We build and resell power control gear, and our panel-building customers mount IGBT modules in cabinets that get too hot for passive cooling.
We need a fan-cooled heat sink that carries three such modules and arrives ready to bolt in and wire.

1. Volume is 3,000 a year. Factory cost should be about 70 euros, bought parts included.
2. It takes three 62 mm class modules, each with a 106 x 62 mm base and four M6 screws on 93 x 48 mm. Leave at least 25 mm clear between modules. Seats must be flat to 0.05 mm in 100 mm, with roughness of 10 micrometres or less.
3. Each module gives off 150 W continuously, all three at once. Cabinet air reaches 40 °C. The module face may not pass 110 °C anywhere.
4. The space is 160 mm wide, 150 mm high off the panel and 380 mm long, modules and loose leads aside. Air can enter and leave at the short ends.
5. Mass is 7.5 kg at most, because one fitter holds it up while bolting.
6. It bolts to a vertical panel, any way up, on existing M6 holes at 129 x 250 mm. Modules and busbars add 4.5 kg.
7. The cabinets offer 230 V, 50 Hz behind a 1 A fuse, and no low-voltage supply.
8. A 12 mm test finger must not reach moving blades.
9. All touchable metal must be earthed. The customer brings a 16 mm2 wire with an M6 lug.
10. A fitter must be able to change the fan with hand tools, leaving modules and panel bolts alone.
11. Provide M3 fixings for a disc thermostat (24 mm apart) and a terminal block (43.5 mm apart).
12. We saw, mill, drill, bend sheet, weld, paint, assemble and test. Suppliers nearby cast, extrude, stamp, forge and mould, and we buy stock electrical and fastening parts.

## Design

**What the heat and the panel ask**

1. Three modules at 150 W make 450 W. From 40 °C air to a 110 °C face there are 70 K, so the sink may have at most 70 / 450 = 0.155 K/W. This governs the design. The program's 500 W is rounded up, and would need 0.14 K/W.

2. On a vertical panel the sink is a bracket. Its own 6.7 kg acts about 80 mm out and the 4.5 kg of modules about 155 mm out: 66 N x 0.080 m + 44 N x 0.155 m = 12 N m. With the bolts 129 mm apart vertically, that is about 47 N of pull on each upper bolt. The load is light, so heat and fixings set the shape. The program's 50 N for the modules is rounded up too.

**Fitting modules and fan into 380 mm**

3. The modules stand side by side, short sides along the sink. End to end they need 3 x 106 + 2 x 25 = 368 mm, and a fan would break the 380 mm limit. Side by side at 90.5 mm pitch they leave 28.5 mm between bases. A 300 mm body holds them, with about 44 mm free at the fan end for the thermostat and terminal block.

4. The fan goes on one end and blows along the fins. On a long side, a 38 mm fan with its guard adds 44 mm to feet that already span 141 mm, and the limit is 160 mm. On the end the total length is 344 mm. The fan pushes rather than pulls, so its motor runs in the coolest air.

5. The fan is a stock 230 V unit, 119 mm square and 38 mm deep, rated 20 W and 160 m3/h in free air, and ordered with silicone-insulated leads. A DC fan would need a power supply that the cabinet lacks. If about 60% of the free flow passes the fins, the air warms by 450 W / (0.027 m3/s x 1.13 kg/m3 x 1005 J/kg K) = 15 K. That flow is an estimate.

**A section that puts metal where the fan gives no air**

6. The section is a tree: a plate on top, a solid spine down the middle, nine fins on each side and a base with two legs. The alternative is a comb of fins hanging from the plate. Between the panel bolts there is room for seven fins 125 mm long at a height of eight gaps, or about 0.56 m2 with the plate's underside. The tree has about 0.6 m2. The comb also sets its middle fins behind the fan's 60 mm motor disc, where little air comes. The tree puts its spine there. For the same reason the spine is solid: the disc would cover most of a tunnel through it.

7. The spine tapers from 28 mm at the plate to 16 mm at the base, because each pair of fins takes its share of the heat. With a mean width of 22 mm, the drop from top to bottom is 450 W x 0.0975 m / (2 x 200 W/m K x 0.0066 m2) = 17 K. Half the width would double it.

8. The plate is 17 mm thick between the fan-screw beads and 15 mm at its edges. The module threads settle this: 11 mm of M6 thread, run-out and drill point reach 15.5 mm, so 1.5 mm of metal stays below. A 5 mm copper spreader in the plate would add 1.3 kg and bring the product to 8.0 kg, over the limit.

9. The fins stand at 10 mm pitch and taper to 1.4 mm tips. Lengthwise serrations, 0.2 mm high, add about 5% to the fin surface at no cost in cutting.

**One die for plate, fins and feet**

10. The body is one extrusion in 6063-T6. Bonded fins could stand closer, but they bring 18 joints to make and check, which the 70 euro aim does not favour. Die-casting alloys conduct heat less well. At 3,000 a year, some 18 tonnes of profile carry the cost of a die easily.

11. The section is open everywhere, so a flat die makes it. Most channels are about six gaps deep. The lowest, above the base, is the tightest: 40 mm deep at a mean gap of 5.2 mm, or 7.7 to 1. The top fin is 6 mm shorter than the rest, which widens the mouth beside the screw bead from about 6 to 8 mm and keeps the die's tongue strong there.

12. The metal is thickest where plate and spine meet. The die is choked there, and the module face is extruded 0.5 mm high and milled flat.

**Holding the fan, the modules and the panel**

13. The fan's 104.8 mm hole square fixes four points on the body's end. With the fan axis 66 mm above the panel, the upper pair falls at the plate's underside and the lower pair at the tops of the legs. Round beads thicken the section at all four. M4 x 50 screws pass guard and fan and engage 8.3 mm.

14. The legs are 10 mm thick and end in 4 mm feet with 6.6 mm holes. A bolt sits 6.6 mm out from the leg. If only 12 mm of the foot's length works, 47 N x 6.6 mm / 32 mm3 gives about 10 MPa, against a yield near 170 MPa. The 6 mm base sees 94 N x 56.5 mm / 1,800 mm3, about 3 MPa.

15. The guard is a stock wire guard with 5.4 mm between rings. It stands 3.7 mm clear of the rotor.

**Two earth paths, kept apart**

16. The customer's M6 lug goes on the rear end of the spine, in 14 mm of thread. The body stays bare, since paint or anodising would insulate this joint.

17. The fan frame is painted, so a 76 mm bond of 0.75 mm2 wire joins its own earth hole to the body's leg. Toothed washers cut through paint and oxide. The bond serves only the fan's 1 A circuit, so a module fault does not depend on it.

**Making**

- Body: extrude, stretch, age, saw to 300 mm and deburr. Drill the feet from below, because the plate overhangs them. Mill the face, then drill and tap it. Tap the ends and the leg in a jig.
- Bought: fan, guard, screws, washers, ring terminals, wire, shrink sleeve.

**Assembly**

1. Wash the body; gauge threads and flatness.
2. Crimp both rings on the bond.
3. Set the fan on the end, struts toward the fins, and lay the guard on it.
4. Fit flat washers, spring washers and screws. Tighten crosswise to 0.4 N m, because the fan's corners are open between their flanges.
5. Screw on the bond: toothed washer, ring, flat washer, spring washer, screw.
6. Sleeve the fan leads, run the fan, check earth continuity, flash test and pack.

**Check against the brief**

- Cost, 70 euros: not costed. It has to be worked out before release from suppliers' prices and our own machining time. One die, a bare finish and bought parts that are stock but for the fan's leads serve it.
- Module fixings and spacing: met, 93 x 48 mm and 28.5 mm clear, where 25 mm is asked.
- Seat flatness and roughness: to be tested on milled bodies.
- Face at 110 °C or less: to be tested. I estimate 0.12 to 0.15 K/W, so 94 to 108 °C. The upper end leaves little margin.
- Space: met, 141 x 135 x 344 mm within 160 x 150 x 380 mm.
- Mass: met, 6.7 kg against 7.5 kg.
- Panel holes and load: met any way up, with holes at 129 x 250 mm and about 10 MPa in the feet against a yield near 170 MPa. That is with the 129 mm vertical, the worst case.
- Supply: met, 230 V and 0.13 A behind the 1 A fuse.
- Test finger, 12 mm: met, 5.4 mm between guard rings and about 7 mm at the centre, between the two stays. The fins' side openings are under 11 mm, and the far end is 300 mm from the fan.
- Earthing: body and fan frame have direct connections. The guard relies on its washers and the fan screws in bare threads, so that path is to be tested.
- Fan change: met, four fan screws, one earth screw and the two leads at the cabinet's terminals.
- Thermostat and terminal block: met, M3 at 24 and 43.5 mm.

**Trade-offs and open points**

- The fin channels are open at the sides and no gasket seals the fan, so air leaks out on the way and the far module runs warmest. The 110 °C test must measure there. If the face is too hot, sheet covers over the channels and a fan gasket must be added.
- The plate overhangs the panel bolts, which need a key from the side.
- Nothing in the fan reports a stall. The thermostat must do that, so the customer has to fit one and wire it to stop the modules. It sits at the fan end, away from the warmest module, so its trip point must be found before release in a test at 450 W and 40 °C: it must stay closed with the fan running and, once the fan is stopped, open before the face passes 110 °C anywhere. If no trip point does both, the thermostat's M3 holes must move to the gap beside the far module, or the fan must be one that signals a stall. Until then protection against a stalled fan is missed: the model doesn't have the trip point.
- The fan leads are loose and must be routed clear of the hot plate. One that slips would lie on metal at up to 108 °C. PVC insulation bears 105 °C at best, so the leads are silicone, which bears 180 °C. A replacement fan needs the same leads.

design.py (build123d, millimetres) builds the pieces and their assembly, and ends with product, the parts list, where each made piece names the folder of its shop programs. Its other words: bodies: what moves as one, the first standing still; joints: a tree, each at 0 in the pose drawn; after: joints that move first; order: each copy with the way it comes from, and how far; show: about six seconds of the product at work; stands: false if it is held, hung or bolted down; mounted: what a wall, door or bench holds; along: threaded on before the wire is fixed; carries: the load of its use; yearly: how many are made in a year; spec: the ratings, loads, sizes and flows of such a product; tools: tool points with their payload; harnesses: wires and cables with their ends, holds and runs, cut to length.

FILE: design.py
"""Extruded heat sink for three 62 mm power modules, with a guarded 120 mm mains fan."""
import math

from build123d import *


# Fan, a bought unit of the 120 x 38 class, on the standard 104.8 hole square
FAN_SIDE, FAN_DEPTH, FAN_CORNER, FLANGE = 119, 38, 4, 4
FAN_PITCH, FAN_HOLE = 104.8, 4.3
FAN_Z = 66  # height of its axis
BORE_R, DUCT_WALL = 56, 1.5
FLARE, FLARE_DEPTH = 7, 10  # the duct opens toward the corners at both ends
RIM, RECESS, SEAT_D = 1.5, 0.6, 10  # inlet flange
PIN_MARK, PIN_MARK_AT, RELIEF = 4, (-36.5, 54), 0.4  # ejector mark in that flange
PAD_W, PAD_TOP = 22, 58.5
ARROW_X, ARROW_L, ARROW_W, ARROW_HEAD = -8, 10, 1, 2  # cast on the pad, along the air flow
RIB, RIB_REACH = 2, 67
LEAD_RIBS = [(-12, 59.5), (-20, 58.5), (-29, 56)]  # x and top of the ribs beside the leads
LUG_D, LUG_L, LUG_R, LUG_HOLE = 6, 8, 60, 2.5  # cast lug
WINDOW, WINDOW_AT = (11, 6), (-42, 51)  # in the outlet flange
OUTLET, OUTLET_AT = (6, 7, 10), (-32, 50, 8)  # where the leads leave the unit
HUB_D, STRUT_W = 60, 7  # struts
HUB_EDGE, HUB_GAPS, TIP_GAP = 3, (0.4, 1), 1.5  # hub gaps: to the motor disc, to the inlet face
BLADES, BLADE_T, BLADE_H, CAMBER = 5, 1.8, 28, 0.1  # blade form
BLADE_ROWS = [(21, 52), (57, 26)]  # radius and blade angle

# Body: section
LENGTH, WIDTH, HEIGHT = 300, 141, 135
PLATE, PLATE_CHAMFER = 15, 1.5
PLATE_MID = 17  # thickness between the screw beads
SPINE_TOP, SPINE_FOOT = 28, 16  # widths of the solid spine
FINS = 9  # each side
FIN_Z, FIN_PITCH, FIN_REACH = 27, 10, 52.5
TOP_FIN_BACK = 6  # the top fin stops short of the screw bead, to leave the die a strong tongue
FIN_TIP, FIN_ROOT, ROOT_R = 1.4, 4, 2  # root as at the centre line
TEETH, TOOTH_PITCH, TOOTH_H = 22, 1.2, 0.2  # serrations on each face of a fin
ARM_TOP, ARM_REACH, ARM_SLOPE = 20.5, 48, 4
ARM = 6  # thickness of the base; the lowest blade tips blow under it
LOW_BEAD_R = 5.5  # the beads take the fan screws
TOP_BEAD_R = 4.5
LEG = 10  # thickness
FOOT, TOE_R, EDGE_R = 4, 1, 0.5

# Body: holes. A thread is (size, pitch, depth, countersink)
MODULE_HOLES, MODULE_PITCH, MODULE_MID = (93, 48), 90.5, 166  # standard seats of the 62 mm module, for its M6 screws
MODULE_THREAD, SMALL_THREAD, FAN_THREAD = (6, 1, 11, 7.5), (3, 0.5, 8, 4.5), (4, 0.7, 12, 4.6)
SMALL_X, SMALL_Y = (-28, -4, 11.5, 55), 10  # spare, as for a disc thermostat and a terminal block
FOOT_HOLE, FOOT_HOLES = 6.6, (129, 250)  # M6 clearance
RUN_OUT, DRILL_POINT = 3, 118  # pitches drilled past a thread

# Guard, the stock wire guard of such fans, and its screws
RING_WIRE, STAY_WIRE = 1.6, 2
RINGS, RING_R, RING_PITCH = 8, 8.5, 7
EYE_R, EYE_ARC, NECK_R = 3.5, 285, 3.5
CRANK, CRANK_FROM, CRANK_RUN = 4, 8.5, 6  # rise of a stay, and where it lies from the eye
VEE_X, BEND_R = 2, 4  # corner of a stay's V
SET_DOWN = 0.3  # at each welded crossing
WASHER, WASHER_D, WASHER_BORE = 0.8, 9, 4.3  # sizes of both washers
SPRING_WASHER, SPRING_D, SPRING_BORE, SPLIT = 0.9, 7.6, 4.1, 0.3
HEAD_D, HEAD_H, HEAD_RIM = 7, 2.6, 1.4  # JIS B 1111 pan head
CROSS_D, CROSS_W, CROSS_FLOOR = 4.2, 1, 0.6
SCREW_L, SCREW_TIP = 50, 0.5

# Fan leads: out through a sleeve, then loose over the plate
SLEEVE_END = (-58, -10, 128)
LIVE_WAY = [(-60, -8, 137), (-59, 0, 144), (-59, 21, 149), (-64, 53, 149), (-68, 79, 146), (-69, 110, 141),
            (-64, 142, 139), (-55, 171, 140), (-44, 192, 141), (-28, 207, 142), (-10, 211, 143), (6, 209, 143), (26, 204, 140)]
NEUTRAL_WAY = [(-59, -7, 137), (-53, 5, 143), (-48, 19, 146), (-55, 43, 146), (-66, 72, 142), (-72, 92, 143),
               (-70, 109, 144), (-59, 137, 141), (-43, 161, 139), (-28, 184, 141), (-7, 191, 146), (11, 200, 148), (27, 200, 143)]
LIVE_END, NEUTRAL_END = (44, 200, 137), (44, 198, 137)
SLEEVE_L, LIVE_L, NEUTRAL_L = 26, 315, 298

# Earth point in the rear end of the spine, for the cabinet's own wire on a standard 16 mm2 M6 lug
EARTH_THREAD, EARTH_AT = (6, 1, 14, 6.6), (0, LENGTH, FIN_Z)

# Bond of the painted fan frame, from its earth hole to the far leg; it serves the fan's 1 A circuit only
EARTH_WEB, EARTH_WEB_AT = 4, -135  # thickness and angle of the corner web with the fan's own M4 earth hole
EARTH_HOLE_R, EARTH_HOLE_Z = 63, 27
BOND_Y, BOND_Z = 45, 9.5  # on the leg
EARTH_SCREW_L = 10
TERMINAL, TERMINAL_D, TERMINAL_L, BARREL_D, BARREL_L = 0.8, 8, 12, 3.2, 5  # bare ring terminal, DIN 46234
TERMINAL_TURNS = (-45, -90)  # of the barrels about their screws, on leg and fan
TOOTHED, TOOTHED_D, NOTCHES, NOTCH = 0.5, 8, 8, 1  # under each ring, to cut paint and oxide
BOND_WAY, BOND_L = [(-61, 20, 31), (-63, -2, 37), (-55, -9, 32)], 76


def pattern(dx, dy, y=0):
    return [(i * dx / 2, y + j * dy / 2) for i, j in ((-1, -1), (1, -1), (1, 1), (-1, 1))]


module_y = [MODULE_MID + k * MODULE_PITCH for k in (-1, 0, 1)]
module_holes = [p for y in module_y for p in pattern(*MODULE_HOLES, y)]
small_holes = [(x, SMALL_Y) for x in SMALL_X]
foot_holes = pattern(*FOOT_HOLES, LENGTH / 2)
fan_holes = pattern(FAN_PITCH, FAN_PITCH, FAN_Z)  # x, z
ring_radii = [RING_R + k * RING_PITCH for k in range(RINGS)]
leg_x = FAN_PITCH / 2 + LOW_BEAD_R
body_bond = Location((-leg_x, BOND_Y, BOND_Z), (0, -90, 0))
fan_bond = Rot(Z=EARTH_WEB_AT) * Location((EARTH_HOLE_R, -EARTH_WEB / 2, EARTH_HOLE_Z), (90, 0, 0))
ON_BASE = (Align.CENTER, Align.CENTER, Align.MIN)


def fin_section():
    """One tapered, serrated fin with a round tip, from the centre line outward."""
    tip = FIN_REACH - FIN_TIP / 2
    taper = (FIN_ROOT - FIN_TIP) / 2 / tip
    steps = [(k * TOOTH_PITCH / 3, TOOTH_H if k % 3 else 0) for k in range(3 * TEETH + 1)]
    upper = [(tip - s, FIN_TIP / 2 + taper * s + h) for s, h in steps] + [(0, FIN_ROOT / 2)]
    lower = [(x, -z) for x, z in reversed(upper)]
    with BuildSketch() as fin:
        with BuildLine():
            Polyline(*upper, *lower)
            ThreePointArc(lower[-1], (FIN_REACH, 0), upper[0])
        make_face()
    return fin.sketch


def body_section(skim=0):
    """The extruded section, with skim left on the module face."""
    fin = fin_section()
    top, under = HEIGHT + skim, HEIGHT - PLATE_MID
    low_bead, top_bead = fan_holes[1:3]
    bead_x = top_bead[0]
    with BuildSketch() as section:
        with BuildLine():  # arm, spine and plate
            Polyline((0, ARM_TOP - ARM), (ARM_REACH + ARM_SLOPE, ARM_TOP - ARM), (ARM_REACH, ARM_TOP),
                     (SPINE_FOOT / 2, ARM_TOP), (SPINE_TOP / 2, under), (bead_x, under), (bead_x, HEIGHT - PLATE),
                     (WIDTH / 2, HEIGHT - PLATE), (WIDTH / 2, top), (0, top), close=True)
        make_face()
        with Locations(top_bead):
            Circle(TOP_BEAD_R)
        with Locations(low_bead):
            Circle(LOW_BEAD_R)
        with Locations((leg_x - LEG, 0)):
            Rectangle(LEG, low_bead[1], align=Align.MIN)
            Rectangle(WIDTH / 2 - leg_x + LEG, FOOT, align=Align.MIN)
        Rectangle(leg_x - LEG, ARM_TOP - ARM, align=Align.MIN, mode=Mode.SUBTRACT)  # duct under the base
        outer = section.vertices().filter_by_position(Axis.X, SPINE_TOP, WIDTH)
        toe = [v for v in outer if v.X > leg_x + LEG and v.Y < ARM_TOP]
        smooth = (low_bead[1], top_bead[1], top)
        fillet([v for v in outer if v not in toe and not any(math.isclose(v.Y, z) for z in smooth)], EDGE_R)
        fillet(section.vertices().group_by(Axis.X)[-1].sort_by(Axis.Y)[:2], TOE_R)
        chamfer(section.vertices().sort_by_distance((WIDTH / 2, top, 0))[0], PLATE_CHAMFER + skim)
        with Locations([(-TOP_FIN_BACK if k == FINS - 1 else 0, FIN_Z + k * FIN_PITCH) for k in range(FINS)]):
            add(fin)
        fillet(section.vertices().filter_by_position(Axis.X, SPINE_FOOT / 2, SPINE_TOP / 2), ROOT_R)
        mirror(about=Plane.YZ)
    return section.sketch


def tapped_hole(size, pitch, depth, sink):
    """The room of a countersunk blind thread, down from z = 0."""
    core, floor = (size - pitch) / 2, depth + RUN_OUT * pitch
    point = core / math.tan(math.radians(DRILL_POINT / 2))
    with BuildPart() as hole:
        with BuildSketch(Plane.XZ):
            Polygon((0, 0), (0, -floor - point), (core, -floor), (core, -depth), (size / 2, -depth),
                    (size / 2, (size - sink) / 2), (sink / 2, 0), align=None)
        revolve(axis=Axis.Z)
    return hole.part


def make_body():
    section = body_section()
    module_hole, small_hole, fan_hole, earth_hole = (tapped_hole(*t) for t in (MODULE_THREAD, SMALL_THREAD, FAN_THREAD, EARTH_THREAD))
    with BuildPart() as body:
        extrude(Plane.XZ * section, LENGTH, dir=(0, 1, 0))
        add([Pos(*p, HEIGHT) * module_hole for p in module_holes]
            + [Pos(*p, HEIGHT) * small_hole for p in small_holes]
            + [Plane.XZ * Pos(*p) * fan_hole for p in fan_holes]
            + [body_bond * fan_hole, Location(EARTH_AT, (-90, 0, 0)) * earth_hole], mode=Mode.SUBTRACT)
        with Locations(foot_holes):
            Cylinder(FOOT_HOLE / 2, FOOT, align=ON_BASE, mode=Mode.SUBTRACT)
    return body.part


def venturi(radius, side):
    """A duct with flared ends, cut off at the sides of a square."""
    with BuildPart() as duct:
        with BuildSketch(Plane.XZ):
            with BuildLine():
                ends = Polyline((radius + FLARE, 0), (0, 0), (0, FAN_DEPTH), (radius + FLARE, FAN_DEPTH))
                throat = Line((radius, FLARE_DEPTH), (radius, FAN_DEPTH - FLARE_DEPTH))
                TangentArc(throat @ 0, ends @ 0, tangent=(0, -1))
                TangentArc(throat @ 1, ends @ 1, tangent=(0, 1))
            make_face()
        revolve(axis=Axis.Z)
        Box(side, side, FAN_DEPTH, align=ON_BASE, mode=Mode.INTERSECT)
    return duct.part


def make_fan_frame():
    """The outlet lies on z = 0; air flows toward -z."""
    duct_r, inside = BORE_R + DUCT_WALL, FAN_SIDE - 2 * RIM
    duct, bore = venturi(duct_r, inside + 1), venturi(BORE_R, inside - 2)
    with BuildPart() as frame:
        with BuildSketch(Plane.XY, Plane.XY.offset(FAN_DEPTH - FLANGE)):
            RectangleRounded(FAN_SIDE, FAN_SIDE, FAN_CORNER)
        extrude(amount=FLANGE)
        add(duct)
        with BuildSketch():  # pad and ribs between the flanges
            Rectangle(PAD_W, 2 * PAD_TOP)
            with PolarLocations(RIB_REACH / 2, 2, start_angle=-45, angular_range=180):
                Rectangle(RIB_REACH, RIB)
            with PolarLocations(RIB_REACH / 2, 1, start_angle=EARTH_WEB_AT):
                Rectangle(RIB_REACH, EARTH_WEB)
            with Locations(LEAD_RIBS):
                Rectangle(RIB, BORE_R, align=(Align.CENTER, Align.MAX))
        extrude(amount=FAN_DEPTH)
        with BuildSketch(Plane.XY.offset(FAN_DEPTH / 2)), PolarLocations(LUG_R, 1, start_angle=135):
            Circle(LUG_D / 2)
            Circle(LUG_HOLE / 2, mode=Mode.SUBTRACT)
        extrude(amount=LUG_L / 2, both=True)
        with Locations(OUTLET_AT):
            Box(*OUTLET)
        with Locations(fan_bond):
            Hole(FAN_THREAD[0] / 2, EARTH_WEB)
        with BuildSketch(Plane((ARROW_X, PAD_TOP, FAN_DEPTH / 2), (0, 0, -1), (0, 1, 0))):
            Rectangle(ARROW_L, ARROW_W, align=(Align.MIN, Align.CENTER))
            with Locations((ARROW_L, 0)):
                RegularPolygon(ARROW_HEAD, 3)
        extrude(amount=RELIEF)
        with BuildSketch(Plane.XY.offset(FAN_DEPTH)):  # sunk inlet face, with a seat at each screw
            RectangleRounded(inside, inside, FAN_CORNER - RIM)
            with GridLocations(FAN_PITCH, FAN_PITCH, 2, 2):
                Circle(SEAT_D / 2, mode=Mode.SUBTRACT)
        extrude(amount=-RECESS, mode=Mode.SUBTRACT)
        with BuildSketch(Plane.XY.offset(FAN_DEPTH - RECESS)), Locations(PIN_MARK_AT):
            Circle(PIN_MARK / 2)
        extrude(amount=-RELIEF, mode=Mode.SUBTRACT)
        add(bore, mode=Mode.SUBTRACT)
        with BuildSketch():  # motor disc on four struts
            Circle(HUB_D / 2)
            for angle in (45, -45):
                Rectangle(2 * (duct_r + FLARE), STRUT_W, rotation=angle)
        extrude(amount=FLANGE)
        with BuildSketch(), Locations(WINDOW_AT):  # window beside the leads
            SlotOverall(*WINDOW, rotation=45)
        extrude(amount=FLANGE, mode=Mode.SUBTRACT)
        with GridLocations(FAN_PITCH, FAN_PITCH, 2, 2):
            Hole(FAN_HOLE / 2)
    return frame.part


def make_fan_rotor():
    low, high = FLANGE + HUB_GAPS[0], FAN_DEPTH - HUB_GAPS[1]
    middle, tip = (low + high) / 2, BORE_R - TIP_GAP
    with BuildPart() as blade:
        for r, lean in BLADE_ROWS:
            c, s = math.cos(math.radians(lean)), math.sin(math.radians(lean))
            half = BLADE_H / 2 / s
            with BuildSketch(Plane((r, 0, middle), (0, c, s), (1, 0, 0))):
                with BuildLine():
                    ThreePointArc((-half, 0), (0, CAMBER * half), (half, 0))
                    ThreePointArc((half, 0), (0, CAMBER * half + BLADE_T), (-half, 0))
                make_face()
        loft()
        Cylinder(tip, FAN_DEPTH, align=ON_BASE, mode=Mode.INTERSECT)
    with BuildPart() as rotor:
        with Locations((0, 0, middle)):
            Cylinder(HUB_D / 2, high - low)
        fillet(rotor.edges().group_by(Axis.Z)[-1], HUB_EDGE)
        with PolarLocations(0, BLADES):
            add(blade.part)
    return rotor.part


def stay_path():
    """Centre line of a stay: eye, crank, V, crank, eye. The eyes lie on z = 0."""
    eye = Vector(FAN_PITCH / 2, FAN_PITCH / 2)
    leg = Plane(eye, x_dir=Vector(VEE_X, 0) - eye, z_dir=(0, 0, 1))
    neck_arc = math.acos(NECK_R / (NECK_R + EYE_R))
    neck = NECK_R * math.tan(neck_arc)
    crank = [leg.from_local_coords(p) for p in ((neck, 0, 0), (CRANK_FROM, 0, 0), (CRANK_FROM + CRANK_RUN, 0, CRANK))]
    with BuildLine(leg) as loop:
        turn = JernArc((neck, 0), (-1, 0), NECK_R, math.degrees(neck_arc))
        JernArc(turn @ 1, turn % 1, EYE_R, -EYE_ARC)
    with BuildLine() as path:
        add(loop.line)
        mirror(about=Plane.XZ)
        FilletPolyline(*crank, (VEE_X, 0, CRANK), *[(p.X, -p.Y, p.Z) for p in reversed(crank)], radius=BEND_R)
    return path.wire()


def make_guard():
    """Eight rings welded under two stays."""
    path = stay_path()
    with BuildPart() as stay:
        with BuildSketch(Plane(path @ 0, z_dir=path % 0)):
            Circle(STAY_WIRE / 2)
        sweep(path=path)
    with BuildPart() as guard:
        with PolarLocations(0, 2):
            add(stay.part)
        with Locations((0, 0, CRANK - (STAY_WIRE + RING_WIRE) / 2 + SET_DOWN)):
            for radius in ring_radii:
                Torus(radius, RING_WIRE / 2)
    return guard.part


def make_toothed_washer():
    with BuildPart() as washer:
        with BuildSketch():
            Circle(TOOTHED_D / 2)
            with PolarLocations(TOOTHED_D / 2, NOTCHES):
                Rectangle(2 * NOTCH, NOTCH, mode=Mode.SUBTRACT)
        extrude(amount=TOOTHED)
        Hole(WASHER_BORE / 2)
    return washer.part


def make_ring_terminal():
    """The wire leaves along +x."""
    with BuildPart() as terminal:
        with BuildSketch():
            Circle(TERMINAL_D / 2)
            Rectangle(TERMINAL_L - BARREL_L, BARREL_D, align=(Align.MIN, Align.CENTER))
        extrude(amount=TERMINAL)
        Hole(WASHER_BORE / 2)
        with BuildSketch(Plane.YZ.offset(TERMINAL_L)), Locations((0, BARREL_D / 2)):
            Circle(BARREL_D / 2)
            Circle(BARREL_D / 2 - TERMINAL, mode=Mode.SUBTRACT)
        extrude(amount=-BARREL_L)
    return terminal.part


def make_washer():
    with BuildPart() as washer:
        Cylinder(WASHER_D / 2, WASHER, align=ON_BASE)
        Hole(WASHER_BORE / 2)
    return washer.part


def make_spring_washer():
    with BuildPart() as washer:
        Cylinder(SPRING_D / 2, SPRING_WASHER, align=ON_BASE)
        Hole(SPRING_BORE / 2)
        with Locations(Location((SPRING_D / 2, 0, SPRING_WASHER / 2), (30, 0, 0))):  # the slanting split
            Box(SPRING_D, SPLIT, SPRING_D, mode=Mode.SUBTRACT)
    return washer.part


def make_screw(length=SCREW_L):
    r, rim = FAN_THREAD[0] / 2, (HEAD_D / 2, HEAD_RIM)
    with BuildPart() as screw:
        with BuildSketch(Plane.XZ):
            with BuildLine():
                Polyline(rim, (HEAD_D / 2, 0), (r, 0), (r, SCREW_TIP - length), (r - SCREW_TIP, -length),
                         (0, -length), (0, HEAD_H), (r, HEAD_H))
                TangentArc(rim, (r, HEAD_H), tangent=(-0.2, 1))
            make_face()
        revolve(axis=Axis.Z)
        with BuildSketch(Plane.XZ, Plane.YZ):  # cross recess
            Polygon((-CROSS_D / 2, HEAD_H), (-CROSS_W, CROSS_FLOOR), (CROSS_W, CROSS_FLOOR), (CROSS_D / 2, HEAD_H), align=None)
        extrude(amount=CROSS_W / 2, both=True, mode=Mode.SUBTRACT)
    return screw.part


def make_earth_screw():
    return make_screw(EARTH_SCREW_L)


def curve(way, steps=36):
    """Even points on a smooth line through a lead's way."""
    line = Spline(*way)
    return [[round(c, 1) for c in line @ (k / steps)] for k in range(steps + 1)]


fan_at = Location((0, 0, FAN_Z), (90, 0, 0))
guard_at = fan_at * Pos(Z=FAN_DEPTH + STAY_WIRE / 2)
eyes_at = [fan_at * Pos(x, y, FAN_DEPTH + STAY_WIRE) for x, y in pattern(FAN_PITCH, FAN_PITCH)]
bonds_at = [at * Rot(Z=turn) for at, turn in zip((body_bond, fan_at * fan_bond), TERMINAL_TURNS)]
terminals_at = [at * Pos(Z=TOOTHED) for at in bonds_at]
washers_at = eyes_at + [at * Pos(Z=TERMINAL) for at in terminals_at]
heads_at = [at * Pos(Z=WASHER + SPRING_WASHER) for at in washers_at]

if __name__ == "__main__":
    toothed_washer, washer, spring_washer = make_toothed_washer(), make_washer(), make_spring_washer()
    screw, earth_screw, ring_terminal = make_screw(), make_earth_screw(), make_ring_terminal()
    assembly = Compound(children=[
        Location() * make_body(),  # Body-1
        fan_at * make_fan_frame(),  # Fan frame-1
        fan_at * make_fan_rotor(),  # Fan rotor-1
        guard_at * make_guard(),  # Guard-1
        *[at * toothed_washer for at in bonds_at],  # Toothed washer
        *[at * ring_terminal for at in terminals_at],  # Ring terminal
        *[at * washer for at in washers_at],  # Washer
        *[at * Pos(Z=WASHER) * spring_washer for at in washers_at],  # Spring washer
        *[at * screw for at in heads_at[:4]],  # Screw
        *[at * earth_screw for at in heads_at[4:]],  # Earth screw
    ])

FAN = f"mains axial fan {FAN_SIDE} x {FAN_SIDE} x {FAN_DEPTH}, 230 V 20 W, 160 m3/h, impedance protected, silicone leads, M4 earth hole in a corner web"
lead_root = (OUTLET_AT[0] - OUTLET[0] / 2, SLEEVE_END[1], FAN_Z + OUTLET_AT[1] + 1)
M4 = {"d": FAN_THREAD[0], "pitch": FAN_THREAD[1]}
FRONT, LEFT, UP_LEFT = [0, -1, 0], [-1, 0, 0], [-1, 0, 1]


def crimp(on, number):
    """An end of the earth lead, at the mouth of its ring terminal."""
    mouth = Plane(terminals_at[number - 1] * Pos(TERMINAL_L, 0, BARREL_D / 2))
    return {"on": on, "drawn": f"Ring terminal-{number}", "by": "ring M4", "at": mouth.origin, "out": mouth.x_dir, "row": mouth.z_dir}


product = {
    "name": "Fan-cooled heat sink for three IGBT modules",
    "yearly": 3000,
    "pieces": {
        "Body": {"folder": "body", "material": "aluminium 6063-T6", "finish": "aluminium"},
        "Fan frame": {"bought": FAN, "material": "die-cast aluminium", "finish": "black paint", "grams": 341,
                      "threads": [{"male": False, **M4, "from": fan_bond.position, "to": (fan_bond * Pos(Z=-EARTH_WEB)).position}]},
        "Fan rotor": {"bought": FAN, "material": "steel hub with PBT blades", "finish": "black plastic", "grams": 209},
        "Guard": {"bought": f"wire finger guard for 120 mm fans, {RINGS} rings, eyes on {FAN_PITCH}", "material": "steel", "finish": "chrome", "grams": 35},
        "Toothed washer": {"bought": "toothed lock washer M4, DIN 6797 A, 4.3 x 8 x 0.5", "material": "zinc steel", "finish": "zinc steel", "grams": 0.11},
        "Ring terminal": {"bought": "bare crimp ring terminal M4, 0.5-1 mm2, DIN 46234", "material": "copper, tinned", "finish": "tin", "grams": 0.6},
        "Washer": {"bought": "ISO7089 M4", "finish": "zinc steel"},
        "Spring washer": {"bought": "spring lock washer M4, DIN 127 B, 4.1 x 7.6 x 0.9", "material": "zinc steel", "finish": "zinc steel", "grams": 0.19},
        "Screw": {"bought": f"fan screw M4 x {SCREW_L}, pan head with cross recess, JIS B 1111", "material": "zinc steel", "finish": "zinc steel", "grams": 5,
                  "threads": [{"male": True, **M4, "from": [0, 0, 0], "to": [0, 0, -SCREW_L]}]},
        "Earth screw": {"bought": f"screw M4 x {EARTH_SCREW_L}, pan head with cross recess, JIS B 1111", "material": "zinc steel", "finish": "zinc steel", "grams": 1.4,
                        "threads": [{"male": True, **M4, "from": [0, 0, 0], "to": [0, 0, -EARTH_SCREW_L]}]},
    },
    "bodies": {"frame": ["Body-1"], "rotor": ["Fan rotor-1"]},
    "joints": [{"name": "fan", "type": "hinge", "on": "frame", "moves": "rotor", "at": [0, 0, FAN_Z], "axis": FRONT}],
    "harnesses": [{
        "name": "Fan leads",
        "ends": {"fan": {"on": "Fan frame-1", "by": "lead", "at": lead_root, "out": [-2, 0, 1], "row": [0, 1, 0]},
                 "live": {"by": "open", "at": LIVE_END, "out": [-1, 0.2, 0.2]},  # the 1 A fuse is the cabinet's
                 "neutral": {"by": "open", "at": NEUTRAL_END, "out": [-1, 0.1, 0.3]}},
        "holds": {"fork": {"at": SLEEVE_END, "along": [-1, 0, 1]}},
        # beyond the sleeve the leads lie loose and keep their set
        "runs": [{"via": ["fan", SLEEVE_L, "fork"], "cover": "shrink"},
                 {"via": ["fork", LIVE_L, *curve(LIVE_WAY), "live"], "dressed": True},
                 {"via": ["fork", NEUTRAL_L, *curve(NEUTRAL_WAY), "neutral"], "dressed": True}],
        "wires": [["L", "fan.1", "live.1", "AWG22 black silicone", 0.13], ["N", "fan.2", "neutral.1", "AWG22 black silicone", 0.13]],
    }, {
        "name": "Earth lead",
        "after": "Ring terminal-2",  # both rings are crimped on beforehand
        "ends": {"body": crimp("Body-1", 1), "frame": crimp("Fan frame-1", 2)},
        "runs": [["body", BOND_L, *BOND_WAY, "frame"]],
        "wires": [["PE", "body.1", "frame.1", "0.75 mm2 green-yellow silicone"]],
    }],
    "order": [
        {"put": ["Body-1"]},
        {"put": ["Fan frame-1", "Fan rotor-1"], "from": FRONT, "travel": 40},
        {"put": ["Guard-1"], "from": FRONT, "travel": 30},
        # the fan screws draw across the open corners of the frame: 0.4 N m, crosswise
        *[{"put": [f"{piece}-{k}" for k in (1, 2, 3, 4)], "from": FRONT, "travel": 60} for piece in ("Washer", "Spring washer", "Screw")],
        *[{"put": [f"{piece}-{first + k}"], "from": way, "travel": 20}
          for piece, first in (("Toothed washer", 1), ("Ring terminal", 1), ("Washer", 5), ("Spring washer", 5), ("Earth screw", 1))
          for k, way in enumerate((LEFT, UP_LEFT))],
    ],
    "show": [{"move": {"fan": 2160}, "seconds": 6, "steady": True}],  # 700
    "stands": False,  # it can stand on its feet, but is used bolted down
    "mounted": ["Body-1"],  # by four M6 socket screws of the cabinet's
    "carries": [{"on": ["Body-1"], "newtons": 50}],  # three modules with their bars
    "spec": {"size": [WIDTH, 345, HEIGHT], "grams": 6700, "volts": 230, "amps": 0.13, "hz": 50, "watts": 20,
             "watts_lost": 500, "cooling": "AF",  # the modules' loss, at about 0.13 K/W; the sink has none of its own
             "mates": [["Body-1", "sink 62", [0, y, HEIGHT], [0, 0, 1]] for y in module_y] + [["Body-1", "M6", EARTH_AT, [0, 1, 0]]],
             "swap": {"pull": FRONT, "grip": "Fan frame-1", "release": "four fan screws and the fan's earth screw", "live": False, "tools": True}},
}
